Our press shop and coil store move dies and coils between crane bays that have no common crane. We want a battery-driven load transfer cart that runs on the bare floor, without rails.

1. Carry 20 t and stand a 25 t proof load. A load may bear on one square metre, its centre within 100 mm of the deck's middle.
2. Deck at least 1.8 × 2.7 m. Whole cart within 2.3 m wide, 3.4 m long and 800 mm high.
3. Empty mass below 5 t, so that our 5 t crane can lift it.
4. Laden: 18 m/min on the level, start and hold on a 2% slope, stop within 150 mm, and travel four hours on a charge.
5. Turn round, laden, within a 5.5 m circle.
6. Indoor concrete floor, up to 5 mm out of plane under the wheels. Pass over 40 mm high obstructions between the wheels.
7. One operator walks beside it, using either a corded or a radio hand control. Every stop button must work without software.
8. Charge from our 48 V, 60 A wall chargers (two-pole plug with 24 V pilot contacts). If the battery gives off gas, ventilate it to EN 62485-3.
9. Our forklift must be able to raise one end of the empty cart. Its forks are 100 × 40 mm, at 720 mm centres.
10. The electrics must be reachable with a load on the deck.
11. 60 carts a year, at a works cost of about €45,000 each.

The maker is a steel fabricator with a small machine shop. Its lathes take shafts up to 550 mm long, and none of its machine tools can take a frame of this size.

# The design

**Where 20 t goes**

I start with the tyre loads, because everything under the deck follows from them. Four wheels stand on a 1,300 mm track and a 1,700 mm wheelbase: a driven pair 750 from the middle at the control end, and a steered pair 950 from it at the plain end. I expect the cart to weigh 4.2 t, with its centre about 55 toward the drives. With a centred load each driven wheel then carries 6.8 t and each steered one 5.3 t.

A load 100 off centre in the worst direction adds about 1.0 t to one driven wheel. I estimate another 1.5 t from a floor 5 out of plane, as the stiff frame has no suspension. That makes about 9.3 t. A bought press-on polyurethane tyre, 400 in diameter and 300 wide, is rated 9.6 t. Sprung or balanced axles would even out the loads, but they add pivots and cost at every wheel, so the price aim decides for fixed seats.

The height adds up over the steered wheels: tyre 400, gap 10, fork crown 27 beyond its locating recess, slewing drive 96, seat 25, beam 120, deck 12, rubber 20. That is 710. A 500 wheel would make it 810, over the limit.

Two welded box beams run the length of the cart, 200 wide, with 10 webs and 15 flanges. A straight beam 300 deep would lift the deck to 890. One 120 deep throughout would be 8.7 times as limp in the middle. So the beam is 120 deep over the steered wheels, 243 over the drives, and drops to 300 between them. At the shallow end of the belly, a full 9.6 t tyre gives 94 kN × 210 mm = 20 kN m, or 67 MPa. That leaves out the flange's own bending at its kinks, where no rib stands yet: ribs must be added there, and the kinks calculated. In the belly, 20 t spread over a metre gives about 29 kN m a beam, or 28 MPa. Six 120 square tubes join the beams.

A load beyond the drive axle can tip the cart: its own 4.2 t balances only about 12 t set down 1,000 from the middle. So a foot of 200 × 100 tube stands under each end of both beams, in line with the wheels and 30 off the floor. Of that gap the squeeze of the tyres and the uneven floor take 10, and the start of a 2% slope takes 12. With more than 34 the skirts would land first. The soles reach out to 1,325, and a square metre on the deck can't have its centre beyond 1,000.

**Turning without rails**

Free casters steered by the drives would be cheapest. But a standing 300 wide tyre under 5.3 t needs about 0.6 × 52 kN × 83 mm = 2,600 N m to swivel. Even with 150 of trail, two casters ask for 2 × 17 kN × 1.7 m = 58 kN m of yaw. The drives, at rated torque, give 8.9 kN × 1.3 m = 11.6 kN m.

So I power the steering. Each fork hangs from a bought slewing drive with a self-locking 62:1 worm, turned by a servo gearmotor of 190 N m. At 40% worm efficiency that is 4,710 N m rated, with the peak limited to 6,500. A tyre at its full 9.6 t needs about 4,700 standing, and an estimated 6,300 on a rough floor. The motor stays on the frame, so no cable twists.

Set 69° opposite ways, the steered wheels let the cart turn about the middle of its drive axle. The far corners sweep a radius of 2,440.

**Driving it**

Rolling resistance of 2.5% on 24 t is 5.9 kN, or 590 N m at each driven wheel. A 2% slope adds 470. A 3.5 kW, 22.3 N m motor through a 94:1 reducer at 85% gives 1,780 N m, with 2,670 at peak. At 1,500 rpm the cart runs at 20 m/min.

A wheel overhung from its bearings would put 94 kN × 198 mm = 18.6 kN m into a 90 journal, which is 260 MPa reversing at every turn. I carry the wheel between two 22218 spherical roller bearings instead. The hub seat then sees 47 kN × 48 mm, or 23 MPa.

A through axle would be 701 long, too long for the lathe. I press a 476 long 42CrMo4 axle and a short stub into the hub from opposite sides. Only the axle carries torque.

The reducer hangs on the axle by its hollow shaft. A motor in line with the axle does not fit: motor, brake and encoder are 436 long, and only 184 is free to the centre line. So a helical-bevel reducer turns the motor lengthwise. A torque arm with an eye 314 from the axle holds the case. At peak its rubber bush takes 8.5 kN of its 12.

The 23 N m spring-applied brake sits on the motor and holds 2,160 N m at the wheel.

**The battery and its gas**

Laden travel takes 5.9 kN × 0.33 m/s = 2 kW, or about 2.9 kW from the battery with my assumed efficiencies. Four hours take 11.6 kWh. Lithium would save weight that the 5 t limit does not ask for, and it costs more. I choose 24 sealed lead-acid cells of 440 Ah: 21 kWh, of which 80% is usable.

They stand six by four in a tray between the beams, under a screwed hatch with seven ribs. With the 25 t proof load on the hatch, each rib and its strip of plate see about 120 MPa at midspan, and somewhat more beside the gas notches. Notches in the ribs let gas reach both long edges. The 8 wide seams in the rubber above give 2 × 8 × 1,100 mm = 176 cm², where the standard asks for about 163.

But a square metre set 100 off the middle leaves only 96 cm² of the seams open. So the gas can also leave sideways: through eight tubes of 54 bore across the beams, 183 cm² in all, and through eight slots of 120 × 20 in the side bands, 10 under the deck. The tubes are welded into the webs, so that no gas collects inside the beams. Their holes raise the stress in the belly from 28 to 34 MPa.

**A drawer for the electrics**

A hatch in the deck would be blocked by the load, so controllers, contactor, relays and logic board sit in a box that slides 600 out of the control end. Its connectors plug into a dock plate at the back, so no cable on the frame moves with the drawer or needs slack. Short pins in the stop loop part 13 before the power pins.

Battery cables of 50 mm² and the steering leads run in a square trunk under the cross beams, and sensor leads run in tubes along the sides. A safety relay alone feeds the contactor, brakes and drive enables. A selector only tells the board which hand control to obey. That relay's stop loop runs through the corded control when it is plugged in, and through the radio receiver when a bridging plug takes its place. The charger's pilot closes the charge relay.

**Building sixty a year**

Plate parts are laser or plasma cut, some are folded, and the bars and tubes are sawn, nearly all from S235. Wheel cores and bearing housings run at 240 a year each, enough for sand-casting patterns. The frame goes to no machine, so a portable milling head faces the seats of the steered wheels and of the drive bearings after welding.

The order is: frame, paint, bushes, clips and sockets for the cables, drives and steered wheels from below, control box, battery from above, cell links, skirts, hatch, mats. Each steered wheel comes off complete by eight bolts.

**Against the brief**

- Payload: 9.3 of 9.6 t on the worst tyre, with the floor's share an estimate. That is to be tested. The 25 t proof load could put about 11 t on the same tyre, so its maker must confirm that standing load, or a stronger tyre be fitted, before the proof test.
- Deck 1,990 × 2,990 over the rubber, for 1,800 × 2,700; overall about 2,088 wide, 3,065 long and 710 high, within 2,300, 3,400 and 800: met.
- Mass 4.2 of 5 t: met. With two of the four lifting eyes carrying it all, 21 kN on 1,000 mm² is 21 MPa. The eyes sit 60 inside the cart's side, so slings need edge guards.
- Speed 20 m/min for 18; starting up the slope takes 1,300 of 1,780 N m a wheel, holding 470 of 2,160: met by calculation.
- Stopping: 30 mm while the brakes close, then 62 for the mass of cart and load, or about 86 with the motors' inertia counted. About 116 mm, to be tested.
- Four hours: 11.6 of 16.9 kWh, to be tested.
- Turning circle: 4.9 of 5.5 m by geometry. Laden, I estimate 1,950 N m a wheel for half a minute, above rated and below peak; to be tested, as is the steering, whose 6,300 N m on a rough floor is only 3% under its limit. If it stalls, it needs a larger slewing drive.
- Clearance 50 between the wheels: not shown, as the squeeze of the tyres and the uneven floor take all the 10 left over a 40 high obstruction. Skirts and corner posts must end higher. The feet are lower, but stand in line with the wheels.
- Hand controls: the socket and the radio receiver are fitted, but the two hand units are still to be chosen. The hardware stop loop is to be tested. The radio's stop reaches it through the receiver's electronics: a receiver that needs no software for this must be found.
- Charging: 60 A suits the fuse of 80 and the relay of 100. Vent area is met, with 12% to spare through the sides alone, whatever lies on the deck. Do the chargers have a curve for sealed cells, and what make is their plug?
- Forks: they fit, with pockets 128 × 58 inside at 720 centres. The feet at the other end touch the floor once the plain end is 117 up, or the control end 196. The lift itself is to be tested.
- Access under load: met for all that is in the drawer, missed for the battery's cells, links and fuse, which lie under the hatch. Reach to the motors, brakes and steering drivers behind the skirts is still to be checked. The fuse must move behind a side skirt, with its leads from the cells in insulating tube, as no fuse guards them; a covered holder and the leads' way past the beam are still to be worked out. May the cells and links wait until the load is off?
- Cost: not costed; parts and hours must be added up against the €45,000 before release. Lead-acid cells, fixed wheel seats, bought drives and cut plate serve it.

Weak spots remain. A fully loaded steered wheel dragged sideways could bring a fork of S235 to yield, and a rough floor drags a third harder. Its crown, legs and braces are therefore S355, half as strong again; whether that is enough with all the side thrust on one leg is still to be calculated, and the welds with it. A load set down beyond the drive axle can still tip the cart onto its feet; how hard they strike the floor is to be calculated. The obstacle sensors are not safety-rated and leave a blind wedge close ahead, so the operator must watch the path. A safety-rated scanner at each end must cover that wedge and open the stop loop; its height, its fields and its place in the loop are still to be worked out.

The model that follows does not yet have the scanners, the moved fuse, the ribs at the beams' kinks, or the higher skirts and corner posts. The cart can't be released before they are in it, and before the forks, the beams' kinks and the landing on the feet have been calculated.

design.py (build123d, millimetres) builds the pieces and their assembly, and ends with product, the parts list, where each made piece names the folder of its shop programs. Its other words: bodies: what moves as one, the first standing still; joins: how the copies of a body hold; joints: a tree, each at 0 in the pose drawn; stops: copies that meet at the end of a range; couples: gears, screws, belts and cables; rolls: how it runs on the floor; cables: drawn only; order: each copy with the way it comes from, and how far; show: about six seconds of the product at work; along: threaded on before the wire is fixed; carries: the load of its use; yearly: how many are made in a year; spec: the ratings, loads, sizes and flows of such a product; drives: what moves each axis; tools: tool points with their payload; unit: two parts of one bought reducer or screw. Part 1 of 4:

FILE: design.py
"""20 t trackless battery transfer cart: two driven wheels at the control end (+y), two power-steered wheels at the plain end."""

import math

from build123d import *


# ---- Outside
WIDTH, LENGTH, HEIGHT, CLEARANCE = 2000, 3000, 710, 50
SIDE, END = WIDTH / 2, LENGTH / 2
CORNER_R, POST_LEG, POST_T = 70, 85, 4
MAT_T, MAT_STRIP, MAT_SEAM, MAT_SINK = 20, 1000, 8, 20
DECK_T, DECK_BEVEL = 12, 5
DECK_Z = HEIGHT - MAT_T
FRAME_Z = DECK_Z - DECK_T
BAND_H, BAND_W, BAND_T, SILL_W = 190, 70, 8, 60
SEAM_Z, SEAM = FRAME_Z - BAND_H, 2
SKIRT_T = 3
END_MAT_SCREWS = [(s * x, y) for s in (-1, 1) for x, y in ((960, 560), (960, 1010), (960, 1455), (310, 560), (310, 1455), (800, 1010), (800, 1370), (530, 780))]
HATCH_MAT_SCREWS = [(s * x, y) for s in (-1, 1) for x in (280, 530) for y in (-390, 390)]
SIDE_MAT_SCREWS = [(x, s * y) for s in (-1, 1) for x, y in ((770, 390), (835, 460))]
MIDDLE_MAT_SCREWS = HATCH_MAT_SCREWS + [(s * x, y) for s in (-1, 1) for x, y in SIDE_MAT_SCREWS]
PANEL_X, POCKET_SPAN = 90, 720
POCKET_XS = (PANEL_X - POCKET_SPAN / 2, PANEL_X + POCKET_SPAN / 2)
POCKET_W, POCKET_H, POCKET_T, NOTCH_R = 140, 70, 6, 10
POCKET_L = 300
EMBLEM_X, EMBLEM_Z = 635, 224
EMBLEM_HALF, EMBLEM_TOP, EMBLEM_SHOULDER, EMBLEM_HOOK = 150, 87, 46, 22
EMBLEM_EYE, EMBLEM_KEY, EMBLEM_ARC, EMBLEM_RIM = 56, (78, 32), (72, 94), 125
EMBLEM_SLIT, EMBLEM_BRIDGE, EMBLEM_APEX, EMBLEM_SLOPE = 5, 8, -40, 30
SMILE_Y, MOUTH_Z, MOUTH_R, MOUTH_T = 390, 284, 68, 15
EYE_Y, EYE_Z, EYE_R, EYE_T, CRESCENT_TIP = 46, 314, 23, 8, 3
LIFT_Y, LIFT_SLOT, LIFT_SLOT_R = 870, (114, 120), 16
SENSOR_NOTCH = (110, 28)
LAMP_Z, LAMP_D, LAMP_H = 365, 72, 45
WINDOW_W, WINDOW_Z = 520, 255
CHARGE_X, CHARGE_Z, CHARGE_WINDOW, CHARGE_COVER_HOLES = -844, 317, (84, 68), (100, 92)
SCREW_LOW, SCREW_HIGH, SCREW_DROPPED, SCREW_PITCH, SCREW_INSET = 80, 457, 417, 470, 95
SIDE_HANGERS = (SCREW_INSET - END, -525, 525, END - SCREW_INSET)
END_HANGERS = (SCREW_INSET - SIDE, SIDE - SCREW_INSET)
JAMB_XS, JAMB_ZS = (PANEL_X - 277, PANEL_X + 277), (463, 333, 274)
SIDE_RAIL_SCREWS = [SIDE_HANGERS[0], *(k * SCREW_PITCH for k in range(-2, 3)), SIDE_HANGERS[-1]]
END_RAIL_SCREWS = [*END_HANGERS, *(PANEL_X + k * SCREW_PITCH for k in (-1, 0, 1))]
SIDE_SCREWS = [(y, SCREW_LOW) for y in SIDE_RAIL_SCREWS] + [(y, SCREW_HIGH) for y in SIDE_HANGERS]
PLAIN_SCREWS = [(x, SCREW_LOW) for x in END_RAIL_SCREWS] + [
    (END_HANGERS[0], SCREW_HIGH), (PANEL_X, SCREW_HIGH), (END_HANGERS[1], SCREW_DROPPED)]
CONTROL_SCREWS = [(x, z) for x in END_HANGERS for z in (SCREW_LOW, SCREW_HIGH)] + [
    (JAMB_XS[0], JAMB_ZS[0]), (JAMB_XS[0], JAMB_ZS[1]), (JAMB_XS[1], JAMB_ZS[0]), (JAMB_XS[1], JAMB_ZS[2])]
CATCH_AT, CATCH, CATCH_PIVOT = (JAMB_XS[0], JAMB_ZS[2]), (68, 28), 17
CATCH_PIN, CATCH_PIN_R, CATCH_SWING, CATCH_PLAY = (4, 6), 11, 100, 0.6  # ISO 2338
SHOULDER, CATCH_SHIM, WAVE_WASHER = (8, 4), (8.1, 14, 0.3), (8.4, 16, 0.5)  # DIN 923, DIN 988 and DIN 137 on the catch's pivot

# ---- Axes
WHEEL_D, WHEEL_W, TRACK, WHEELBASE = 400, 300, 1300, 1700
CASTER_W, STEER_RANGE = WHEEL_W, 100  # the casters are turned by motors, and have no trail
AXLE_Z, DRIVE_Y = WHEEL_D / 2, 750
SWIVEL_Y = DRIVE_Y - WHEELBASE
SIDES = (-1, 1)

# ---- Welded frame
BEAM_W, BEAM_H, WEB_T, FLANGE_T, FLANGE_R, RIB_VENT = 200, 300, 10, 15, 25, 30
BEAM_IN, BEAM_OUT, BEAM_END = (TRACK - BEAM_W) / 2, (TRACK + BEAM_W) / 2, END - BAND_W
CROSS, CROSS_T, CROSS_PITCH, TUBE_CORNER = 120, 8, 300, 1.5
CROSS_YS = sorted(s * (LIFT_Y + k * CROSS_PITCH) for s in SIDES for k in (-1, 0, 1))
CROSS_Z, BELLY_Z, DRIVE_BEAM_Z = FRAME_Z - CROSS, FRAME_Z - BEAM_H, 435
BEAM_LINE = [(-BEAM_END, CROSS_Z), (-740, CROSS_Z), (-460, BELLY_Z), (250, BELLY_Z), (440, DRIVE_BEAM_Z), (BEAM_END, DRIVE_BEAM_Z)]
BELLY_RIB_YS = (-400, 190)
GRID_X, GRID_H, PLATE_T = 185, 100, 12
OUTRIGGER_YS = (CROSS_YS[0], CROSS_YS[2], 0, CROSS_YS[3], CROSS_YS[5])
LUG_T, LUG_EYE_AT, LUG_R, LUG_EYE, LUG_THROAT = 20, (940, 445), 45, 40, 32
CONDUIT_AT, CONDUIT_D, CONDUIT_T, CONDUIT_PLAY, CONDUIT_YS = (850, 630), 32, 3, 0.5, (60, 1200)
CROSS_CONDUIT_Y, CROSS_CONDUIT_XS = 1040, (410, 790)
STEERING_CONDUIT_Z, STEERING_CONDUIT_YS = 430, (-500, 380)
TRUNK_X, TRUNK, TRUNK_T, TRUNK_YS = 420, 50, 3, (500, 880)
BUSH_LIP, BUSH_DEPTH, BUSH_WALL = 3, 12, 2
SEAT_W, SEAT_T, CASTER_SEAT_L, DRIVE_SEAT_L, CHIP_HOLE = 480, 25, 250, 490, 40
SEAT_STOCK = 5  # caster seats and housing pads are milled and dowel-drilled on the welded frame: each flat to 0.1, their heights within 0.5
DOWEL, DOWEL_SET, DOWEL_ROOM, DOWEL_PRESS, DOWEL_DRILL, DOWEL_HOLE = (16, 40), 18, 2, 0.02, 15.75, 16.25  # ISO 2338
GUSSET, GUSSET_TOE, DRIVE_GUSSETS, CASTER_GUSSET = (110, 110), 15, (-200, 200), -60
HATCH_X, HATCH_GAP, VENT_GAP = 620, 3, 10
BAY_Y = (MAT_STRIP + VENT_GAP) / 2
HATCH_SCREW, HATCH_SINK, HATCH_EYES = (590, 300), 22.4, [(450, 80), (-450, -80)]
FLANGE_TAPS = [(HATCH_SCREW[0] - TRACK / 2, s * HATCH_SCREW[1]) for s in SIDES]
HATCH_RIB, HATCH_RIB_PITCH, GAS_NOTCH, GAS_NOTCHES = (1080, 100, 15), 155, (90, 20), 5
HATCH_RIB_YS = [k * HATCH_RIB_PITCH for k in range(-3, 4)]
STAY_W, STAY_H, STAY_Y = 160, 150, END - POCKET_L - WEB_T / 2
TIP_Y, TIP_GAP, TIP_TUBE, TIP_SOLE = 1265, 30, (BEAM_W, 100, 8), (220, 120, 15)
GAS_TUBE, GAS_TUBE_PLAY, GAS_TUBE_Z, GAS_SLOT, GAS_SLOT_DROP = (60, 3), 0.5, 631, (120, 20), 20
GAS_YS = [k * HATCH_RIB_PITCH / 2 for k in (-3, -1, 1, 3)]
RAIL, RAIL_T, JAMB_W = 40, 6, 25
RAIL_Z = SCREW_LOW + RAIL / 2

# ---- Wheels
CORE_D, RIM_BORE, HUB_D, WHEEL_WEB, DISH_R, DISH_DRAFT, TYRE_PRESS = 320, 276, 170, 30, 12, 2, 0.08
LEAD_IN, THREAD_LEAD, EDGE, SLIP, CENTRE_DEPTH = 1, 1.5, 0.5, 0.02, 7

# ---- Drive axle, measured inboard from the middle of the wheel
DRIVE_BEARING, ROLLER_RACE, RUNNING = (90, 160, 40), [(114, 0), (124, 20), (114, 40)], 0.1  # 22218
WHEEL_BORE, WHEEL_PRESS, BEARING_PRESS = 100, 0.1, 0.03  # axle and stub sit in the hub at ISO 286 H7/t6
WHEEL_KEY, REDUCER_KEY = (28, 16, 140, 10), (18, 11, 180, 7)  # DIN 6885 A: width, height, length, depth in the shaft
KEY_ROOF = 0.4
HOUSING_SEAL, COVER_SEAL, SEAL_PRESS = (110, 140, 12), (80, 100, 10), 0.2  # DIN 3760
DRIVE_NUT = (90, 120, 108, 18)  # KMK 18: thread, outside, face, width
HOUSING_AT, HOUSING_W, HOUSING_D, HOUSING_H = WHEEL_W / 2 + 8, 66, 212, 170
FOOT_L, FOOT_T, FOOT_BOLTS, FOOT_SEAT, FOOT_SEAT_R = 380, 40, 300, 112, 12
HOUSING_LIP, HOUSING_SHOULDER, LIP_GAP = 4, 18, 2
HOUSING_POCKET, HOUSING_POCKET_Y, HOUSING_POCKET_DEPTH = (170, 32), 132, 20
CAST_STOCK, CAST_DRAFT, CAST_R, POCKET_DRAFT = 3, 1.5, 6, 5
COVER_D, COVER_T, COVER_PCD, COVER_BOSS, COVER_ROOM = 210, 12, 186, 156, 130
COVER_DEPTH, BLIND_COVER_H, OPEN_COVER_H, COVER_TAP, SPIGOT_PLAY, FLOAT = 15, 22, 30, 22, 0.1, 2
LOCATED_AT = HOUSING_AT + HOUSING_SHOULDER
FLOATING_AT = LOCATED_AT + FLOAT
HOUSING_NIPPLE = (HOUSING_D / 2, 0, HOUSING_SHOULDER + (DRIVE_BEARING[2] + FLOAT) / 2)
COVER_SPIGOT = HOUSING_W - HOUSING_SHOULDER - DRIVE_BEARING[2]
THREAD_L, RELIEF = 19, 4
AXLE_OUT, AXLE_IN = -LOCATED_AT - DRIVE_BEARING[2] - THREAD_L, FLOATING_AT + DRIVE_BEARING[2] + THREAD_L
AXLE_RELIEFS = (AXLE_OUT + THREAD_L - 1, AXLE_IN - THREAD_L + 1 - RELIEF)
AXLE_GRIP, STUB_GRIP = 160, 135
SHAFT_D, SEAL_COLLAR, SHAFT_SEAT, SHAFT_TAP = 60, 24, 205, 45
SLEEVE_AT = AXLE_IN + SEAL_COLLAR
WHEEL_KEY_AT, REDUCER_KEY_AT = (WHEEL_W - AXLE_GRIP) / 2, SLEEVE_AT + SHAFT_SEAT / 2
END_WASHER = (80, 10)
PAD_L, PAD_W, PAD_H, PAD_SHOULDER, PAD_PLAY = 460, 70, 50, 10, 0.4

# ---- Gearmotor and torque arm
RATIO, MOTOR_NM, MOTOR_RPM, EFFICIENCY = 94, 22.3, 1500, 0.85
REDUCER_W, REDUCER_R, REDUCER_NOSE, SLEEVE_D, SLEEVE_L, BULL_GEAR = 200, 135, 220, 85, 210, (210, 60)
REDUCER_X = TRACK / 2 - SLEEVE_AT - SLEEVE_L / 2
MOTOR_DROP, MOTOR_D, MOTOR_L, MOTOR_FLANGE, MOTOR_FLANGE_T = 50, 170, 320, 190, 15
MOTOR_PCD, MOTOR_SPIGOT, MOTOR_SHAFT, MOTOR_KEY = 215, 180, (28, 60), (8, 7, 45, 4)  # IEC FF215
ARMATURE, JOURNAL_D, PINION_D, CASE_TAP, BRAKE_DISC = (105, 35, 295), 30, 45, 28, (115, 8, 22)
PINION_BEARING, GLAND_AT, BRAKE_LEAD, ENCODER_LEAD = (85, -50, -30), (148, 20, 60), (88, 0, 50), (42, 0, 20)
BRAKE_D, BRAKE_L, BRAKE_PCD, BRAKE_SHAFT = 150, 70, 132, 24
ENCODER_D, ENCODER_L, ENCODER_PCD, ENCODER_SHAFT, ENCODER_COLLAR = 58, 36, 72, 12, 10
ARM_T, ARM_R, ARM_BORE, ARM_PCD, ARM_EYE_R = 20, 102, 92, 155, 55
ARM_EYE = (LIFT_Y - DRIVE_Y, 290)
BUSH, BUSH_SLEEVE, BUSH_LEAD, BUSH_PRESS = (20.2, 70, 80, 90), 40, 3, 0.06  # bore, outside, outer length, inner length
CLEVIS_GAP, CLEVIS_W, CLEVIS_R, CLEVIS_HOLE = BUSH[3] + 0.2, 100, 36, 20.5  # the lugs are welded on a gauge block, keyed through both slots
CLEVIS_SLOT, TORQUE_WASHER = 12, (21, 37, 3)  # ISO 7089

# ---- Caster
SLEW_OD, SLEW_ID, SLEW_SPIGOT, SLEW_H, SLEW_STEP, SLEW_NM = 350, 144, 222, 96, 8, 6500
SLEW_PCD, SLEW_BOLTS, SLEW_TAP, SLEW_FLANGE, SLEW_FLANGE_T = 176, 12, 28, (SEAT_W, 240, 15), 28
WORM_RATIO, WORM_WHEEL, WORM_D, WORM_Y, WORM_Z, WORM_L, WORM_BARREL = 62, (310, 40), 50, 181, 57, 320, 76
WORM_BEARING, WORM_BEARING_AT, WORM_EFFICIENCY = (62, 20), 115, 0.4
WORM_COVER_T, WORM_GASKET_T, WORM_GASKET_GAP = 8, 1.5, 1.2
STEER_NM, STEER_RPM = 190, 47  # at the gearmotor's shaft
STEER_D, STEER_L, STEER_FLANGE_T, STEER_PCD, STEER_TAP = 100, 320, 10, 115, 20
STEER_SPIGOT, STEER_SHAFT, STEER_KEY, STEER_CARRIER = (80, 3), (25, 60), (8, 7, 50, 4), (70, 20, 50)
CROWN_T, PILOT, PILOT_PLAY = 30, 3, 0.3
CROWN_BORE, SLEW_COUNTERBORE, TOOLING_HOLES = 120, (24, 15), (220, 210)
CASTER_BOLT_X, CASTER_BOLT_PITCH = 215, 60
CASTER_BOLTS = [(s * CASTER_BOLT_X, (k - 1.5) * CASTER_BOLT_PITCH) for s in SIDES for k in range(4)]
CASTER_DOWELS = [(s * CASTER_BOLT_X, 0) for s in SIDES]
SLEW_Z = CROSS_Z - SEAT_T - SLEW_H
CROWN_Z = SLEW_Z + PILOT - CROWN_T
CROWN, CROWN_R = (410, 310), 40
FORK_GAP, LEG_T, LEG_W, LEG_HEEL, LEG_BOSS_R = CASTER_W + 20, 30, 275, 50, 85
FORK_OUT = FORK_GAP / 2 + LEG_T
BRACE_H, BRACE_T = 40, 15
BRACE_Y = LEG_W / 2 - BRACE_T
HUB_BEARING, CONE_W, CUP_W = (70, 125, 33.25), 31, 27  # 32214
CONE_BACK, TAPER_RACE = 98, [(116, HUB_BEARING[2] - CUP_W), (102, CONE_W)]
HUB_SEAL, HUB_BEARING_AT, HUB_BORE, CUP_PRESS = (90, 125, 13), CASTER_W / 2 - 23, 112, 0.05
CASTER_NUT = (70, 92, 85, 14)  # KMK 14
CASTER_AXLE_END, SLEEVE_END, LEG_PLAY, SLEEVE_BORE = FORK_OUT + 24, FORK_OUT + 6, 0.2, 70.1
KEEPER_D, KEEPER_T, KEEPER_BORE, KEEPER_PCDS, KEEPER_TAP = 166, 20, 22, (58, 130), 25
GREASE_AT, GREASE_DEPTH, GREASE_HOLE, NIPPLE_TAP = HUB_BEARING_AT + 6, 62, 5, 10

# ---- Battery
CELL, CELL_GAP, CELL_COLUMNS, CELL_ROWS = (158, 174, 370), 1, 6, 4
POST_X, POST_H = 40, 20
CELL_XS = [(k - (CELL_COLUMNS - 1) / 2) * (CELL[0] + CELL_GAP) for k in range(CELL_COLUMNS)]
CELL_YS = [(k - (CELL_ROWS - 1) / 2) * (CELL[1] + CELL_GAP) for k in range(CELL_ROWS)]
TRAY_T, TRAY_Z, TRAY_L, TRAY_FLANGE, TRAY_END_H, RUNNER_X = 5, 100, 750, 545, 330, 140
TRAY_VENT, DRAIN = 50, 16
FOAM_T, FOAM_GAP, LINER, LINER_Z = 12, 8, (300, 200), 250
TRAY_X, TRAY_Y = CELL_XS[-1] + CELL[0] / 2 + FOAM_GAP, CELL_YS[-1] + CELL[1] / 2 + FOAM_GAP
CELL_TOP = TRAY_Z + TRAY_T + CELL[2]
LEDGE, LEDGE_T, LEDGE_Z = 50, 8, CELL_TOP + FOAM_GAP - TRAY_T
CLAMP_Z = LEDGE_Z + TRAY_T
TRAY_LINE = [(-TRAY_FLANGE, LEDGE_Z), (-TRAY_X - TRAY_T, LEDGE_Z), (-TRAY_X - TRAY_T, TRAY_Z),
             (TRAY_X + TRAY_T, TRAY_Z), (TRAY_X + TRAY_T, LEDGE_Z), (TRAY_FLANGE, LEDGE_Z)]
TRAY_BOLT_X, TRAY_BOLT_Y, CLAMP_Y, CLAMP = BEAM_IN - LEDGE / 2, 310, CELL[1] + CELL_GAP, (40, 8, 1080)
LEDGE_HOLES = (-TRAY_BOLT_Y, -CLAMP_Y, CLAMP_Y, TRAY_BOLT_Y)
LINK_W, LINK_T, LINK_Z, LAST_POST = 30, 3, CELL_TOP + POST_H, CELL_XS[-1] + POST_X
LINK_SPAN, FUSE_BODY, FUSE_TAG = CELL[0] + CELL_GAP - 2 * POST_X, (54, 29, 47), (100, 28, 2)  # DIN 43653 size 00/80
BRAID_W, BRAID_EYE, BRAID_RISE = 25, 15, 10
CABLE_LUG_L, LUG_BARRELS = 41, {50: 14, 25: 10, 16: 8.5}  # DIN 46235: outside of the barrel, by mm2

# ---- Control box: x from its middle, y from its back, z from its underside
PANEL_W, PANEL_T, BOX_H, BOX_T, BOX_Z, LID_LIP = 510, 3, 204, 2, 260, 18
BOX_W, BOX_L, BOX_FLANGE, LID_BAR = 482, 450, 24, (40, 4)
BOX_Y = END - 3 - BOX_L
BOX_LINE = [(BOX_FLANGE - BOX_W / 2, BOX_H), (-BOX_W / 2, BOX_H), (-BOX_W / 2, 0),
            (BOX_W / 2, 0), (BOX_W / 2, BOX_H), (BOX_W / 2 - BOX_FLANGE, BOX_H)]
LID_BAR_Y = (BOX_L - LID_BAR[0]) / 2 - PANEL_T
FRONT_LID_SCREWS = [(s * 150, LID_BAR_Y) for s in SIDES]
REAR_LID_SCREWS = [(s * (BOX_W - BOX_FLANGE) / 2, 30 - BOX_L / 2) for s in SIDES]
LID_SCREWS, GASKET_T, GASKET_GAP, GASKET_W = FRONT_LID_SCREWS + REAR_LID_SCREWS, 3, 2, 14
PANEL_HOLE, METER_HOLE, ISOLATOR_HOLE, ISOLATOR_SCREWS = 22.5, 52.5, 26, 50  # IEC 60947-5-1 holes of 22.5
PANEL_PARTS = {"isolator": (195, 98), "meter": (102, 98), "stop": (13, 98), "knob": (24, 160), "selector": (-68, 98), "pendant": (-172, 98)}
KNOB_D, KNOB_NECK, KNOB_H, KNOB_RIM, PENDANT_PLUG, PENDANT_FLANGE = 40, 20, 35, 10, (26, 16), (30, 3)
KNOB_TAP, PENDANT_NOSE = 20, (20, 12)

# ---- Inside the control box
MOUNT, MOUNT_T, MOUNT_Y = (430, 370), 8, 220
MOUNT_SCREWS = [(x, y) for x in (-200, 20, 200) for y in (50, 392)]
MOUNT_Z, TERMINAL_H = BOX_T + MOUNT_T, 70
TERMINAL_Z = MOUNT_Z + TERMINAL_H
POLE_PITCH = 36
CONTROLLER_XS, CONTROLLER_Y, CONTROLLER_HOLES, CONTROLLER_PLUG = (-143, 1), 190, (116, 182), (0, 68, 67)
CONTROLLER_POSTS = {"M1": (-POLE_PITCH, -60), "M2": (POLE_PITCH, -60), "B-": (0, -15), "B+": (0, 35)}
CONTACTOR_POSTS, FUSE_POSTS, POST_TAP = 25, 30, 20
FOOT_PLATE, CONTROLLER_BASE, ISOLATOR, STEM_L, PANEL_NUT_H = 4, 5, 70, 28, 5
ISOLATOR_POSTS, ISOLATOR_DEPTH, ISOLATOR_LINK = {"in": -5, "out": -45}, 115, 75
ISOLATOR_DROP = PANEL_PARTS["isolator"][1] - TERMINAL_Z
UNITS = {  # place, size of the case, distance between the two M4 feet
    "Contactor": ((105, 250), (56, 84, 60), 100),
    "Fuse": ((190, 230), (44, 100, 60), 116),
    "Converter": ((105, 125), (64, 90, 35), 106),
    "Safety relay": ((-5, 348), (45, 70, 50), 86),
    "Receiver": ((50, 348), (50, 80, 30), 96),
    "Charge relay": ((156, 110), (32, 70, 88), 86),
    "Battery guard": ((105, 360), (40, 50, 30), 66),
}
STUD_FUSE, STUD_FUSE_L = (40, 20, 22), 58
PLUG, PLUG_BACK, PLUG_FLANGE, PLUG_SCREWS, PLUG_NOSE, PLUG_PLAY = (108, 30), 25, (136, 36), 122, (100, 22, 26), 1
POWER_PIN, GUIDE_PIN, POWER_Z, UPPER_Z = 9, 6, 88, 148
SHORT_PIN, SHORT_PIN_GRIP, SHORT_PINS = 2.5, 4, [(s * POLE_PITCH / 2 + k * 6, 0) for s in SIDES for k in (-1, 0, 1)]
PLUGS_AT = [(x, POWER_Z) for x in (*CONTROLLER_XS, UNITS["Fuse"][0][0] - POLE_PITCH)] + [(CONTROLLER_XS[1], UPPER_Z)]  # three for power, one for signals
FAN, FAN_T, FAN_BORE, FAN_HUB, FAN_SCREWS = 80, 30, 74, 34, 71.5
FAN_AT, SOUNDER_AT = (CONTROLLER_XS[0], UPPER_Z), (PLUGS_AT[2][0], UPPER_Z)
AIR_SLOT, AIR_SLOT_PITCH, AIR_SLOTS, AIR_SLOT_Y = (60, 6), 14, 8, 80
BOARD, BOARD_AT, STANDOFF_H = (180, 100, 1.6), (-123, 348), 10
BOARD_HOLES = [(x, y) for x in (-70, 0, 70) for y in (-30, 30)]
SOCKET_ROW = 42
REAR_SOCKETS = {"left brake": -77, "left field": -57, "left controller": -34, "battery": -19, "steering": -4,
                "right brake": 13, "right field": 33, "right controller": 56, "sounder": 72}
FRONT_SOCKETS = {"pendant": -70, "selector": -48, "radio": -33, "fan": -19, "pilot": -6, "contactor": 12, "safety": 44, "supply": 74}
SOCKETS = {name: (x, s * SOCKET_ROW) for s, row in zip(SIDES, (REAR_SOCKETS, FRONT_SOCKETS)) for name, x in row.items()}
DOCK_GAP, CRADLE_T, STRAP = 36, 4, (60, 6, 120)
DOCK_Y = BOX_Y - DOCK_GAP
CRADLE_YS = (DOCK_Y - CRADLE_T, 1488)
BRUSH_WINDOW, BRUSH_WINDOW_AT = (180, 220, 20), (235, 1230)
ANTENNA_AT, ANTENNA_L, ANTENNA_FOOT, ANTENNA_SCREWS = (70, 1170), 170, (24, 26), 40
SLIDE_T, SLIDE_H, SLIDE_L, SLIDE_STAGE, SLIDE_Z = (WINDOW_W - BOX_W) / 2, 53, 600, 300, 80
SLIDE_WALL, SLIDE_LIP, SLIDE_NECK, SLIDE_PLAY, SLIDE_STOP, SLIDE_SCREWS = 4, 1.5, 30, 0.1, 8, (220, 370, 520)
SLIDE_Y = CRADLE_YS[1] - SLIDE_L
CLIP_BORE, CLIP_T, CLIP_W, CLIP_REACH = 22, 2, 12, 22  # DIN 3016
DOCK_CLIP_X, DOCK_CLIP_Z, FLOOR_CLIP_YS = 210, 448, (1060, 1280)
END_SENSOR_Y, END_SENSOR_Z = END - 14, EMBLEM_Z + EMBLEM_TOP - 4
BRACKET_W, BRACKET_T, BRACKET_LINE = 64, 4, [(0, 32), (0, 0), (72, 0)]
BRACKET_DROP, BRACKET_SCREWS, FITTING_SCREWS, FITTING_SET = 17, 36, 28, 40
SENSOR_Z, SENSOR, CONNECTOR = SEAM_Z - SENSOR_NOTCH[1] + 1, (50, 50, 20), (55, 79, 25)

CLEAR = {3: 3.2, 4: 4.5, 5: 5.5, 6: 6.6, 8: 9, 10: 11, 12: 13.5, 14: 16, 16: 17.5, 20: 22, 24: 26}  # ISO 273
PITCH = {3: 0.5, 4: 0.7, 5: 0.8, 6: 1, 8: 1.25, 10: 1.5, 12: 1.75, 14: 2, 16: 2, 20: 2.5, 24: 3}
CLINCH_HOLE, SKIRT_HOLE = 5.4, 7
X, Y, Z = Vector(1, 0, 0), Vector(0, 1, 0), Vector(0, 0, 1)


# ======== Features that many pieces share

def rod(d, start, end, mode=Mode.ADD):
    """A cylinder along z."""
    with Locations((0, 0, (start + end) / 2)):
        Cylinder(d / 2, abs(end - start), mode=mode)


def bore(d, start, end):
    rod(d, start, end, Mode.SUBTRACT)


def block(width, length, start, end, mode=Mode.ADD):
    """A box about z."""
    with Locations((0, 0, (start + end) / 2)):
        Box(width, length, abs(end - start), mode=mode)


def holes(places, d):
    """Round holes in the open sketch."""
    with Locations(*places):
        Circle(d / 2, mode=Mode.SUBTRACT)


def outline(*corners, mode=Mode.ADD):
    """A polygon in the open sketch, whichever way round its corners run."""
    area = sum(a[0] * b[1] - b[0] * a[1] for a, b in zip(corners, corners[1:] + corners[:1]))
    Polygon(*(corners if area > 0 else corners[::-1]), align=None, mode=mode)


def at(origin, z=Z, x=None):
    """A place, with the way that a piece's z (and x) point there."""
    return Plane(origin, x_dir=x or (Y if abs(z.X) > 0.5 else X), z_dir=z).location


def bolt_circle(pcd, count, start=45):
    return [(pcd / 2 * math.cos(a), pcd / 2 * math.sin(a)) for a in (math.radians(start + k * 360 / count) for k in range(count))]


def four(width, length):
    return [(i * width / 2, j * length / 2) for i in SIDES for j in SIDES]


def u_line(width, leg):
    return [(-width / 2, leg), (-width / 2, 0), (width / 2, 0), (width / 2, leg)]


def half_section(*corners):
    """The sketch of a round piece, from (diameter, z) corners."""
    with BuildSketch(Plane.XZ) as section:
        outline(*[(d / 2, z) for d, z in corners])
    return section.sketch


def hexagon(across_flats, z=0):
    with BuildSketch(Plane.XY.offset(z)) as section:
        RegularPolygon(across_flats / 2, 6, major_radius=False)
    return section.sketch


def bends_of(line):
    """Each corner of a bend line, with 1 where it turns left and -1 where it turns right."""
    points = [Vector(p) for p in line]
    return [(b, math.copysign(1, (b - a).cross(c - b).Z)) for a, b, c in zip(points, points[1:], points[2:])]


def bent_section(line, t, r):
    """The sketch of sheet t thick that lies left of line, bent to the inside radius r."""
    points = [Vector(p) for p in line]
    normals = [Z.cross(b - a).normalized() for a, b in zip(points, points[1:])]
    far = [p + (m + n) * (t / (1 + m.dot(n))) for p, m, n in zip(points, normals[:1] + normals, normals + normals[-1:])]
    with BuildSketch(Plane.XZ) as section:
        outline(*[(p.X, p.Y) for p in points + far[::-1]])
        for (corner, turn), opposite in zip(bends_of(line), far[1:]):
            fillet(section.vertices().sort_by_distance(corner)[0], r + t * (turn > 0))
            fillet(section.vertices().sort_by_distance(opposite)[0], r + t * (turn < 0))
    return section.sketch


def lead_in(piece, *rims, size=LEAD_IN):
    """Chamfers the round edges at these (diameter, z)."""
    chamfer([edge for edge in piece.edges().filter_by(GeomType.CIRCLE)
             if any(abs(2 * edge.radius - d) < 0.5 and abs(edge.arc_center.Z - z) < 0.01 for d, z in rims)], size)


def centre_hole(z, inward):
    """The 60 degree seat of a lathe centre in a shaft's end."""
    revolve(half_section((0, z), (2 * CENTRE_DEPTH * math.tan(math.radians(30)), z), (0, z + inward * CENTRE_DEPTH)), Axis.Z, mode=Mode.SUBTRACT)


def keyseat(key, shaft_d, z):
    """The floor of a key's seat in the +y side of a shaft."""
    width, _, length, depth = key
    with BuildSketch(Plane((0, shaft_d / 2 - depth, z), x_dir=Z, z_dir=Y)) as floor:
        SlotOverall(length, width)
    return floor.sketch


def keyway_roof(key, shaft_d):
    return shaft_d / 2 + key[1] - key[3] + KEY_ROOF


def keyway(key, shaft_d, start, end):
    """A keyway in the +y side of a bore."""
    with Locations((0, keyway_roof(key, shaft_d) / 2)):
        block(key[0], keyway_roof(key, shaft_d), start, end, Mode.SUBTRACT)


def plate(width, length, t):
    with BuildPart() as piece:
        with BuildSketch():
            Rectangle(width, length)
        extrude(amount=t)
    return piece.part


def ring(inside, outside, width):
    with BuildPart() as piece:
        rod(outside, 0, width)
        bore(inside, 0, width)
    return piece.part


def box_tube(width, height, wall, length):
    with BuildPart() as piece:
        with BuildSketch():
            RectangleRounded(width, height, TUBE_CORNER * wall)
            RectangleRounded(width - 2 * wall, height - 2 * wall, (TUBE_CORNER - 1) * wall, mode=Mode.SUBTRACT)
        extrude(amount=length)
    return piece.part


def angle_bar(leg, wall, length, taps=(), thread=6):
    """Equal angle about z, its heel on the axis; taps lie in the middle of the leg that runs along x."""
    with BuildPart() as piece:
        with BuildSketch():
            outline((0, 0), (leg, 0), (leg, wall), (wall, wall), (wall, leg), (0, leg))
        extrude(amount=length / 2, both=True)
        for z in taps:
            with Locations(at((leg / 2, 0, z), Y)):
                bore(thread, 0, wall)
    return piece.part


def flat_bar(width, t, length, places=(), d=6):
    with BuildPart() as piece:
        block(width, t, 0, length)
        for z in places:
            with Locations(at((0, 0, z), Y)):
                bore(d, -t, t)
    return piece.part


# ======== Deck

def end_strip(start, inset=0):
    """The sketch of the deck from y = start to its rounded end."""
    side, end = SIDE - inset, END - inset
    with BuildSketch() as strip:
        outline((-side, start), (side, start), (side, end), (-side, end))
        fillet(strip.vertices().group_by(Axis.Y)[-1], CORNER_R - inset)
    return strip.sketch


def make_end_mat():
    with BuildPart() as mat:
        extrude(end_strip((MAT_STRIP + MAT_SEAM) / 2, DECK_BEVEL), MAT_T)
        with Locations(*[(x, y, MAT_T) for x, y in END_MAT_SCREWS]):
            CounterSinkHole(CLEAR[8] / 2, MAT_SINK / 2, counter_sink_angle=90)
    return mat.part


def make_middle_mat():
    with BuildPart() as mat:
        block(WIDTH - 2 * DECK_BEVEL, MAT_STRIP - MAT_SEAM, 0, MAT_T)
        with Locations(*[(x, y, MAT_T) for x, y in MIDDLE_MAT_SCREWS]):
            CounterSinkHole(CLEAR[8] / 2, MAT_SINK / 2, counter_sink_angle=90)
    return mat.part


def make_end_deck():
    with BuildPart() as deck:
        extrude(end_strip(BAY_Y), DECK_T)
        chamfer(deck.edges().group_by(Axis.Z)[-1].sort_by(Axis.Y)[1:], DECK_BEVEL)
        with Locations(*END_MAT_SCREWS):
            bore(8, 0, DECK_T)
    return deck.part


def make_side_deck():
    with BuildPart() as deck:
        with BuildSketch():
            outline((HATCH_X, -BAY_Y), (SIDE, -BAY_Y), (SIDE, BAY_Y), (HATCH_X, BAY_Y))
            holes(SIDE_MAT_SCREWS, 8)
        extrude(amount=DECK_T)
        chamfer(deck.edges().group_by(Axis.Z)[-1].sort_by(Axis.X)[-1], DECK_BEVEL)
    return deck.part


def make_hatch():
    # Lies flush on the beams over the battery, and bears 20 t on a square metre; two M12 holes take lifting eyes
    # Charging gas leaves by the gap at each long edge and the mat's seam above it, and under a load by the gas tubes: 183 cm2, where EN 62485-3 asks 163
    with BuildPart() as hatch:
        with BuildSketch():
            RectangleRounded(2 * (HATCH_X - HATCH_GAP), 2 * (BAY_Y - VENT_GAP), DECK_T)
            holes(HATCH_MAT_SCREWS, 8)
            holes(HATCH_EYES, 12)
        extrude(amount=DECK_T)
        with Locations((0, 0, DECK_T)), GridLocations(2 * HATCH_SCREW[0], 2 * HATCH_SCREW[1], 2, 2):
            CounterSinkHole(CLEAR[10] / 2, HATCH_SINK / 2, counter_sink_angle=90)  # ISO 10642 M10
    return hatch.part


def make_hatch_rib():
    # The notches let gas pass along the underside of the hatch
    length, height, thickness = HATCH_RIB
    with BuildPart() as rib:
        with BuildSketch():
            Rectangle(length, height)
            with Locations((0, height / 2)), GridLocations(2 * GAS_NOTCH[0], 0, GAS_NOTCHES, 1):
                RectangleRounded(GAS_NOTCH[0], 2 * GAS_NOTCH[1], thickness, mode=Mode.SUBTRACT)
        extrude(amount=thickness)
    return rib.part


# ======== Bands, corners and skirts

def make_side_band():
    # The slots let charging gas out from under the side deck
    with BuildPart() as band:
        with BuildSketch():
            Rectangle(LENGTH - 2 * POST_LEG, BAND_H)
            with Locations(*[(y, BAND_H / 2 - GAS_SLOT_DROP) for y in GAS_YS]):
                SlotOverall(*GAS_SLOT, mode=Mode.SUBTRACT)
        extrude(amount=BAND_T)
    return band.part


def make_end_band():
    return plate(WIDTH - 2 * POST_LEG, BAND_H, BAND_T)


def make_side_sill():
    # Stiffens the lower edge of its band
    return flat_bar(SILL_W, BAND_T, LENGTH - 2 * POST_LEG)


def make_end_sill():
    return flat_bar(SILL_W, BAND_T, WIDTH - 2 * POST_LEG)


POST_LINE = [(-POST_LEG, 0), (0, 0), (0, POST_LEG)]


def make_corner_post():
    with BuildPart() as post:
        extrude(bent_section(POST_LINE, POST_T, CORNER_R - POST_T), (FRAME_Z - CLEARANCE) / 2, both=True)
    return post.part


def make_fork_pocket():
    # Takes the tip of a fork, to lift one end of the empty cart
    return box_tube(POCKET_W, POCKET_H, POCKET_T, POCKET_L)


def wheel_vent():
    """The half-round opening in front of each wheel: an eye, two arcs and a slit outline, held by bridges."""
    slope = math.tan(math.radians(EMBLEM_SLOPE))
    start, inner = EMBLEM_KEY[0] / 2 + EMBLEM_BRIDGE, EMBLEM_HALF - EMBLEM_SLIT
    hook_x, hook_z = EMBLEM_HALF - EMBLEM_HOOK, EMBLEM_SHOULDER - EMBLEM_HOOK * slope
    with BuildSketch() as vent:
        Circle(EMBLEM_RIM)
        Circle(EMBLEM_RIM - EMBLEM_SLIT, mode=Mode.SUBTRACT)
        with PolarLocations(EMBLEM_RIM, 2, 225, 180):
            Rectangle(4 * EMBLEM_SLIT, EMBLEM_BRIDGE, mode=Mode.SUBTRACT)
        Circle(EMBLEM_ARC[1])
        Circle(EMBLEM_ARC[0], mode=Mode.SUBTRACT)
        outline((0, EMBLEM_APEX), *[(s * 2 * EMBLEM_HALF, EMBLEM_APEX + 2 * EMBLEM_HALF * slope) for s in SIDES], mode=Mode.SUBTRACT)
        Rectangle(EMBLEM_BRIDGE, 2 * EMBLEM_HALF, mode=Mode.SUBTRACT)
        Circle(EMBLEM_EYE / 2)
        with Locations((0, EMBLEM_TOP)):
            Rectangle(*EMBLEM_KEY, align=(Align.CENTER, Align.MAX))
        shoulder = [(start, EMBLEM_TOP), (EMBLEM_HALF, EMBLEM_TOP), (EMBLEM_HALF, EMBLEM_SHOULDER), (hook_x, hook_z),
                    (hook_x, hook_z + EMBLEM_SLIT), (inner, EMBLEM_SHOULDER + EMBLEM_SLIT * (1 - slope)),
                    (inner, EMBLEM_TOP - EMBLEM_SLIT), (start, EMBLEM_TOP - EMBLEM_SLIT)]
        for s in SIDES:
            outline(*[(s * x, z) for x, z in shoulder])
    return vent.sketch


def crescent(radius, thickness):
    """A crescent that hangs below its two tips."""
    # The tips end one sheet thickness wide
    rise, half = thickness - CRESCENT_TIP, radius - CRESCENT_TIP
    with BuildSketch() as moon:
        Circle(radius)
        with Locations((0, rise)):
            Circle(math.hypot(half, rise), mode=Mode.SUBTRACT)
        Rectangle(3 * radius, 2 * radius, align=(Align.CENTER, Align.MIN), mode=Mode.SUBTRACT)
    return moon.sketch


def skirt_blank(half_length, screws):
    with BuildSketch() as blank:
        with Locations((0, CLEARANCE)):
            Rectangle(2 * (half_length - POST_LEG - SEAM), SEAM_Z - SEAM - CLEARANCE, align=(Align.CENTER, Align.MIN))
        fillet(blank.vertices(), SKIRT_T)
        holes(screws, SKIRT_HOLE)
    return blank.sketch


def end_skirt_blank(screws):
    sheet, vent = skirt_blank(SIDE, screws), wheel_vent()
    with BuildSketch() as blank:
        add(sheet)
        with Locations(*[(x, SEAM_Z) for x in POCKET_XS]):
            RectangleRounded(POCKET_W + 2 * SEAM, 2 * (POCKET_H + SEAM), SKIRT_T, mode=Mode.SUBTRACT)
        fillet(blank.vertices().group_by(Axis.Y)[-1].sort_by(Axis.X)[1:-1], NOTCH_R)
        with Locations(*[(s * EMBLEM_X, EMBLEM_Z) for s in SIDES]):
            add(vent, mode=Mode.SUBTRACT)
    return blank.sketch


def make_plain_skirt():
    with BuildPart() as skirt:
        extrude(end_skirt_blank(PLAIN_SCREWS), SKIRT_T)
    return skirt.part


def make_control_skirt():
    play = math.degrees(CATCH_PLAY / 2 / CATCH_PIN_R)
    with BuildLine() as pin_path:
        CenterArc(CATCH_AT, CATCH_PIN_R, 180 + play, CATCH_SWING - 2 * play)
    with BuildPart() as skirt:
        extrude(end_skirt_blank(CONTROL_SCREWS), SKIRT_T)
        with BuildSketch():
            with Locations(CATCH_AT):
                Circle(CLEAR[6] / 2)
            SlotArc(pin_path.wire(), CATCH_PIN[0] + CATCH_PLAY)  # stops the catch, which covers it
            with Locations((PANEL_X, SEAM_Z)):
                RectangleRounded(WINDOW_W, 2 * (SEAM_Z - WINDOW_Z), SKIRT_T)
            with Locations((CHARGE_X, CHARGE_Z + CHARGE_WINDOW[1] / 2)):
                RectangleRounded(*CHARGE_WINDOW, SKIRT_T)
                with GridLocations(*CHARGE_COVER_HOLES, 2, 2):
                    Circle(CLEAR[4] / 2)
            with Locations((CHARGE_X, CHARGE_Z - BRACKET_DROP)), GridLocations(BRACKET_SCREWS, 0, 2, 1):
                Circle(CLEAR[4] / 2)
        extrude(amount=SKIRT_T, mode=Mode.SUBTRACT)
    return skirt.part


def make_side_skirt():
    mouth, eye = crescent(MOUTH_R, MOUTH_T), crescent(EYE_R, EYE_T)
    with BuildPart() as skirt:
        extrude(skirt_blank(END, SIDE_SCREWS), SKIRT_T)
        with BuildSketch():
            with Locations(*[(s * LIFT_Y, SEAM_Z) for s in SIDES]):
                RectangleRounded(LIFT_SLOT[0], 2 * LIFT_SLOT[1], LIFT_SLOT_R)
            with Locations((0, SEAM_Z)):
                RectangleRounded(SENSOR_NOTCH[0], 2 * SENSOR_NOTCH[1], SKIRT_T)
            with Locations((0, SENSOR_Z - BRACKET_DROP)), GridLocations(BRACKET_SCREWS, 0, 2, 1):
                Circle(CLEAR[4] / 2)
            with Locations((0, LAMP_Z)):
                Circle(PANEL_HOLE / 2)
            with Locations(*[(s * SMILE_Y, MOUTH_Z) for s in SIDES]):  # air inlets of the battery bay
                add(mouth)
            with Locations(*[(s * SMILE_Y + e * EYE_Y, EYE_Z) for s in SIDES for e in SIDES]):
                add(eye, rotation=180)
        extrude(amount=SKIRT_T, mode=Mode.SUBTRACT)
    return skirt.part


def make_catch():
    with BuildPart() as catch:
        with BuildSketch():
            with Locations((CATCH[0] / 2 - CATCH_PIVOT, 0)):
                RectangleRounded(*CATCH, SKIRT_T)
            holes([(0, 0)], SHOULDER[0] + CATCH_PLAY)
            holes([(-CATCH_PIN_R, 0)], CATCH_PIN[0] - DOWEL_PRESS)
        extrude(amount=SKIRT_T)
    return catch.part


# ======== Frame

def make_beam_web():
    inside = END - BAND_T
    with BuildPart() as web:
        with BuildSketch() as side:
            outline((-inside, CROSS_Z), *BEAM_LINE[1:], (BEAM_END, SEAM_Z + BAND_T), (inside, SEAM_Z + BAND_T), (inside, FRAME_Z), (-inside, FRAME_Z))
            for corner, turn in bends_of(BEAM_LINE):
                fillet(side.vertices().sort_by_distance(corner)[0], FLANGE_R + FLANGE_T * (turn > 0))
            holes([(y, GAS_TUBE_Z) for y in GAS_YS], GAS_TUBE[0] + GAS_TUBE_PLAY)
        extrude(amount=WEB_T)
    return web.part


def make_top_flange():
    with BuildPart() as flange:
        with BuildSketch():
            Rectangle(BEAM_W - 2 * WEB_T, 2 * BEAM_END)
            holes(FLANGE_TAPS, 10)
        extrude(amount=FLANGE_T)
    return flange.part


def make_bottom_flange():
    with BuildPart() as flange:
        extrude(bent_section(BEAM_LINE, FLANGE_T, FLANGE_R), BEAM_W / 2 - WEB_T, both=True)
    return flange.part


def beam_rib(beam_underside):
    with BuildPart() as rib:
        with BuildSketch():
            Rectangle(BEAM_W - 2 * WEB_T, FRAME_Z - beam_underside - 2 * FLANGE_T)
            holes([(0, 0)], RIB_VENT)
        extrude(amount=WEB_T)
    return rib.part


def make_belly_rib():
    return beam_rib(BELLY_Z)


def make_drive_rib():
    return beam_rib(DRIVE_BEAM_Z)


def make_caster_rib():
    return beam_rib(CROSS_Z)


def make_cross_beam():
    with BuildPart() as beam:
        add(box_tube(CROSS, CROSS, CROSS_T, 2 * BEAM_IN))
        with Locations(at((0, -CROSS / 2, BEAM_IN), Y)):  # vent for welding
            bore(CROSS_T, 0, CROSS_T)
    return beam.part


def make_grid_strip():
    return plate(CROSS_PITCH - CROSS, GRID_H, PLATE_T)


OUTRIGGER_TOP = [(BEAM_OUT, CROSS_Z), (BEAM_OUT, FRAME_Z), (SIDE - BAND_T, FRAME_Z)]


def make_outrigger():
    with BuildPart() as outrigger:
        with BuildSketch():
            outline(*OUTRIGGER_TOP, (SIDE - BAND_T, SEAM_Z + BAND_T), (SIDE - BAND_W, SEAM_Z + BAND_T), (LUG_EYE_AT[0] - LUG_R, CROSS_Z))
            holes([CONDUIT_AT], CONDUIT_D + CONDUIT_PLAY)
        extrude(amount=PLATE_T)
    return outrigger.part

def make_lifting_lug():
    (x, z), throat = LUG_EYE_AT, SEAM_Z + LUG_THROAT
    with BuildPart() as lug:
        with BuildSketch():
            outline(*OUTRIGGER_TOP, (SIDE - BAND_T, throat), (SIDE - BAND_W, throat), (SIDE - BAND_W, SEAM_Z),
                    (x + LUG_R, SEAM_Z), (x + LUG_R, z), (x - LUG_R, z), (x - LUG_R, CROSS_Z))
            with BuildLine():
                arc = CenterArc(LUG_EYE_AT, LUG_R, 180, 180)
                Line(arc @ 1, arc @ 0)
            make_face()
            holes([LUG_EYE_AT], LUG_EYE)
            holes([CONDUIT_AT], CONDUIT_D + CONDUIT_PLAY)
        extrude(amount=LUG_T)
    return lug.part


def make_caster_seat():
    # Each overhang is held twice: by a gusset, and by the lifting lug or the cross beam
    with BuildPart() as seat:
        block(SEAT_W, CASTER_SEAT_L, 0, SEAT_T)
        with Locations(*CASTER_BOLTS):
            bore(20, 0, SEAT_T)
        with Locations(*[at((x, y, 0), -Z) for x, y in CASTER_DOWELS]):
            CounterSinkHole(DOWEL_HOLE / 2, DOWEL_HOLE / 2 + LEAD_IN, counter_sink_angle=90)
    return seat.part


def make_drive_seat():
    # Drills and taps run out of the pads into its six holes
    with BuildPart() as seat:
        block(SEAT_W, DRIVE_SEAT_L, 0, SEAT_T)
        with GridLocations(2 * HOUSING_AT + HOUSING_W, FOOT_BOLTS / 2, 2, 3):
            bore(CHIP_HOLE, 0, SEAT_T)
    return seat.part


def make_gusset():
    width, height = GUSSET
    with BuildPart() as gusset:
        with BuildSketch():
            outline((GUSSET_TOE, 0), (width, 0), (width, GUSSET_TOE), (GUSSET_TOE, height), (0, height), (0, GUSSET_TOE))
        extrude(amount=PLATE_T)
    return gusset.part


def make_housing_pad():
    # The shoulders at both ends take the wheel's pull off the bolts
    with BuildPart() as pad:
        block(PAD_L, PAD_W, -PAD_H, 0)
        block(FOOT_L + PAD_PLAY, PAD_W, -PAD_SHOULDER, 0, Mode.SUBTRACT)
        chamfer(pad.edges().filter_by(Axis.Y).group_by(Axis.Z)[-1].sort_by(Axis.X)[1:3], LEAD_IN)
        with GridLocations(FOOT_BOLTS, 0, 2, 1):
            bore(24, -PAD_H, 0)
        with Locations((0, 0, -PAD_SHOULDER)):
            CounterSinkHole(DOWEL_HOLE / 2, DOWEL_HOLE / 2 + LEAD_IN, counter_sink_angle=90)
    return pad.part


def make_torque_lug():
    # The slot points at the axle: the bolt finds its place within 6 each way before it is tightened, and the torque bears on the flanks
    height = CROSS_Z - AXLE_Z - ARM_EYE[1]
    with BuildPart() as lug:
        with BuildSketch() as side:
            outline((-CLEVIS_W / 2, height), (-CLEVIS_R, -CLEVIS_R), (CLEVIS_R, -CLEVIS_R), (CLEVIS_W / 2, height))
            fillet(side.vertices().group_by(Axis.Y)[0], CLEVIS_R)
            SlotCenterPoint((0, 0), Vector(ARM_EYE).normalized() * CLEVIS_SLOT / 2, CLEVIS_HOLE, mode=Mode.SUBTRACT)
        extrude(amount=PLATE_T)
    return lug.part


def make_pocket_stay():
    # Hangs the pocket from a cross beam, and shuts its inner end against the fork's tip
    return plate(STAY_W, STAY_H, WEB_T)


def tip_foot(beam_underside):
    """A foot that catches the tipping cart before its skirts land; its walls stand under the beam's webs."""
    return box_tube(*TIP_TUBE, beam_underside - TIP_GAP - TIP_SOLE[2])


def make_plain_foot():
    return tip_foot(CROSS_Z)


def make_control_foot():
    return tip_foot(DRIVE_BEAM_Z)


def make_foot_sole():
    return plate(*TIP_SOLE)


def make_side_rail():
    return angle_bar(RAIL, RAIL_T, LENGTH - 2 * CORNER_R, SIDE_RAIL_SCREWS)


def make_end_rail():
    return angle_bar(RAIL, RAIL_T, WIDTH - 2 * CORNER_R, END_RAIL_SCREWS)


def make_hanger():
    return flat_bar(RAIL, RAIL_T, SEAM_Z - RAIL_Z, [SCREW_HIGH - RAIL_Z, SCREW_DROPPED - RAIL_Z])


def make_jamb():
    return flat_bar(JAMB_W, RAIL_T, SEAM_Z - RAIL_Z, [z - RAIL_Z for z in JAMB_ZS])


def make_battery_ledge():
    return angle_bar(LEDGE, LEDGE_T, 2 * TRAY_Y, LEDGE_HOLES, 10)


CRADLE_LINE = u_line(WINDOW_W + 2 * CRADLE_T, SEAM_Z - WINDOW_Z + CRADLE_T)
CRADLE_Y = sum(CRADLE_YS) / 2
FLOOR_CLIP_TAPS = [(CLIP_REACH - PANEL_X, y - CRADLE_Y) for y in FLOOR_CLIP_YS]
ANTENNA_TAPS = [(ANTENNA_AT[0] - PANEL_X, ANTENNA_AT[1] + s * ANTENNA_SCREWS / 2 - CRADLE_Y) for s in SIDES]


def make_cradle():
    # The window lies over the right motor's brushes; the motor stands 16 clear, of which its rocking and the welds' scatter take 7
    with BuildPart() as cradle:
        extrude(bent_section(CRADLE_LINE, CRADLE_T, CRADLE_T), (CRADLE_YS[1] - CRADLE_YS[0]) / 2, both=True)
        with Locations(*[at((0, SLIDE_Y + y - CRADLE_Y, BOX_Z + SLIDE_Z - WINDOW_Z + CRADLE_T), X) for y in SLIDE_SCREWS]):
            bore(CLEAR[6], -WINDOW_W, WINDOW_W)
        with Locations(*FLOOR_CLIP_TAPS, *ANTENNA_TAPS):
            bore(4, 0, CRADLE_T)
        with BuildSketch():
            with Locations((BRUSH_WINDOW_AT[0] - PANEL_X, BRUSH_WINDOW_AT[1] - CRADLE_Y)):
                RectangleRounded(*BRUSH_WINDOW)
        extrude(amount=CRADLE_T, mode=Mode.SUBTRACT)
    return cradle.part


def make_cradle_strap():
    return flat_bar(*STRAP)


PLUG_TAPS = [(x + s * PLUG_SCREWS / 2, z) for x, z in PLUGS_AT for s in SIDES]
DOCK_CLIP_TAPS = [(s * DOCK_CLIP_X, DOCK_CLIP_Z - BOX_Z) for s in SIDES]
FAN_TAPS = [(FAN_AT[0] + x, FAN_AT[1] + z) for x, z in four(FAN_SCREWS, FAN_SCREWS)]


def plug_openings():
    """Windows and tapped holes of the four drawer connectors, and the fan's air way, in the open sketch."""
    with Locations(*PLUGS_AT):
        RectangleRounded(PLUG[0] + PLUG_PLAY, PLUG[1] + PLUG_PLAY, 2, mode=Mode.SUBTRACT)
    holes(PLUG_TAPS, 4)
    holes([FAN_AT], FAN_BORE)


def make_dock_plate():
    # Closes the back of the cradle, and carries the sockets that the control box plugs into as it slides home
    with BuildPart() as dock:
        with BuildSketch() as face:
            with Locations((0, WINDOW_Z - BOX_Z)):
                Rectangle(WINDOW_W, SEAM_Z - WINDOW_Z, align=(Align.CENTER, Align.MIN))
            fillet(face.vertices(), CRADLE_T + 1)
            with Locations(*[(s * WINDOW_W / 2, SLIDE_Z) for s in SIDES]):
                RectangleRounded(2 * (SLIDE_T + SEAM), SLIDE_H + 2 * SEAM, SEAM, mode=Mode.SUBTRACT)
            plug_openings()
            holes(DOCK_CLIP_TAPS, 4)
        extrude(amount=CRADLE_T)
    return dock.part


SENSOR_ARM_LINE = [(0, SEAM_Z - END_SENSOR_Z), *BRACKET_LINE[1:]]


def make_sensor_arm():
    # Hangs an obstacle sensor behind the top slot of a wheel vent; the two fans of an end cover the cart's width from 635 ahead
    with BuildPart() as arm:
        extrude(bent_section(SENSOR_ARM_LINE, BRACKET_T, BRACKET_T), BRACKET_W / 2, both=True)
        with Locations((FITTING_SET, 0)), GridLocations(0, FITTING_SCREWS, 1, 2):
            bore(4, 0, BRACKET_T)
    return arm.part


def make_trunk():
    return box_tube(TRUNK, TRUNK, TRUNK_T, TRUNK_YS[1] - TRUNK_YS[0])


def conduit(start, end):
    return ring(CONDUIT_D - 2 * CONDUIT_T, CONDUIT_D, end - start)


def make_conduit():
    return conduit(*CONDUIT_YS)


def make_cross_conduit():
    return conduit(*CROSS_CONDUIT_XS)


def make_steering_conduit():
    return conduit(*STEERING_CONDUIT_YS)


def make_gas_tube():
    # Leads charging gas across a beam, and keeps it out of the beam
    return ring(GAS_TUBE[0] - 2 * GAS_TUBE[1], GAS_TUBE[0], BEAM_W)


# ======== Wheels

def wheel_dishes(width):
    """The sketch of the two cast hollows between hub and rim."""
    floor, mouth = WHEEL_WEB / 2, width / 2 + 2 * CAST_STOCK
    lean = (mouth - floor) * math.tan(math.radians(DISH_DRAFT))
    with BuildSketch(Plane.XZ) as dishes:
        outline((HUB_D / 2, mouth), (HUB_D / 2 + lean, floor), (RIM_BORE / 2 - lean, floor), (RIM_BORE / 2, mouth))
        fillet(dishes.vertices().group_by(Axis.Y)[0], DISH_R)
        mirror(about=Plane.XZ)
    return dishes.sketch


def make_drive_core():
    half = WHEEL_W / 2
    with BuildPart() as core:
        rod(CORE_D + TYRE_PRESS, -half, half)
        revolve(wheel_dishes(WHEEL_W), Axis.Z, mode=Mode.SUBTRACT)
        bore(WHEEL_BORE, -half, half)
        lead_in(core, *[(d, s * half) for d in (CORE_D, WHEEL_BORE) for s in SIDES])
        keyway(WHEEL_KEY, WHEEL_BORE, -half, half)
    return core.part


def make_caster_core():
    half = CASTER_W / 2
    with BuildPart() as core:
        rod(CORE_D + TYRE_PRESS, -half, half)
        revolve(wheel_dishes(CASTER_W), Axis.Z, mode=Mode.SUBTRACT)
        bore(HUB_BORE, -half, half)
        for s in SIDES:
            bore(HUB_BEARING[1] - CUP_PRESS, s * (HUB_BEARING_AT - HUB_BEARING[2]), s * half)
        lead_in(core, *[(d, s * half) for d in (CORE_D, HUB_BEARING[1]) for s in SIDES])
    return core.part


def make_tyre(width):
    # The steel band is sold 0.3 under its nominal bore; band and tread are one solid at that nominal size
    with BuildPart() as tyre:
        rod(WHEEL_D, -width / 2, width / 2)
        fillet(tyre.edges().filter_by(GeomType.CIRCLE), 12)
        bore(CORE_D, -width / 2, width / 2)
    return tyre.part


# ======== Drive

def thread_relief(z):
    root = DRIVE_NUT[0] - RELIEF
    revolve(half_section((root, z), (WHEEL_BORE, z), (WHEEL_BORE, z + RELIEF), (root, z + RELIEF)), Axis.Z, mode=Mode.SUBTRACT)


def make_drive_axle():
    # One piece from the reducer to the wheel's key
    seat, _, width = DRIVE_BEARING
    root, tip = WHEEL_W / 2 - AXLE_GRIP, SLEEVE_AT + SHAFT_SEAT
    with BuildPart() as axle:
        rod(WHEEL_BORE + WHEEL_PRESS, root, WHEEL_W / 2)
        rod(HOUSING_SEAL[0], WHEEL_W / 2, FLOATING_AT)
        rod(seat + BEARING_PRESS, FLOATING_AT, FLOATING_AT + width)
        rod(DRIVE_NUT[0], FLOATING_AT + width, AXLE_IN)  # M90 x 2
        rod(COVER_SEAL[0], AXLE_IN, SLEEVE_AT)
        rod(SHAFT_D - SLIP, SLEEVE_AT, tip)
        thread_relief(AXLE_RELIEFS[1])
        lead_in(axle, (WHEEL_BORE, root), (HOUSING_SEAL[0], FLOATING_AT), (COVER_SEAL[0], SLEEVE_AT), (SHAFT_D, tip))
        lead_in(axle, (seat, AXLE_IN), size=THREAD_LEAD)
        bore(20, tip - SHAFT_TAP, tip)
        bore(20 - PITCH[20], tip - SHAFT_TAP - 3 * PITCH[20], tip)
        centre_hole(root, 1)
        extrude(keyseat(WHEEL_KEY, WHEEL_BORE, WHEEL_KEY_AT), WHEEL_KEY[1], mode=Mode.SUBTRACT)
        extrude(keyseat(REDUCER_KEY, SHAFT_D, REDUCER_KEY_AT), REDUCER_KEY[1], mode=Mode.SUBTRACT)
    return axle.part
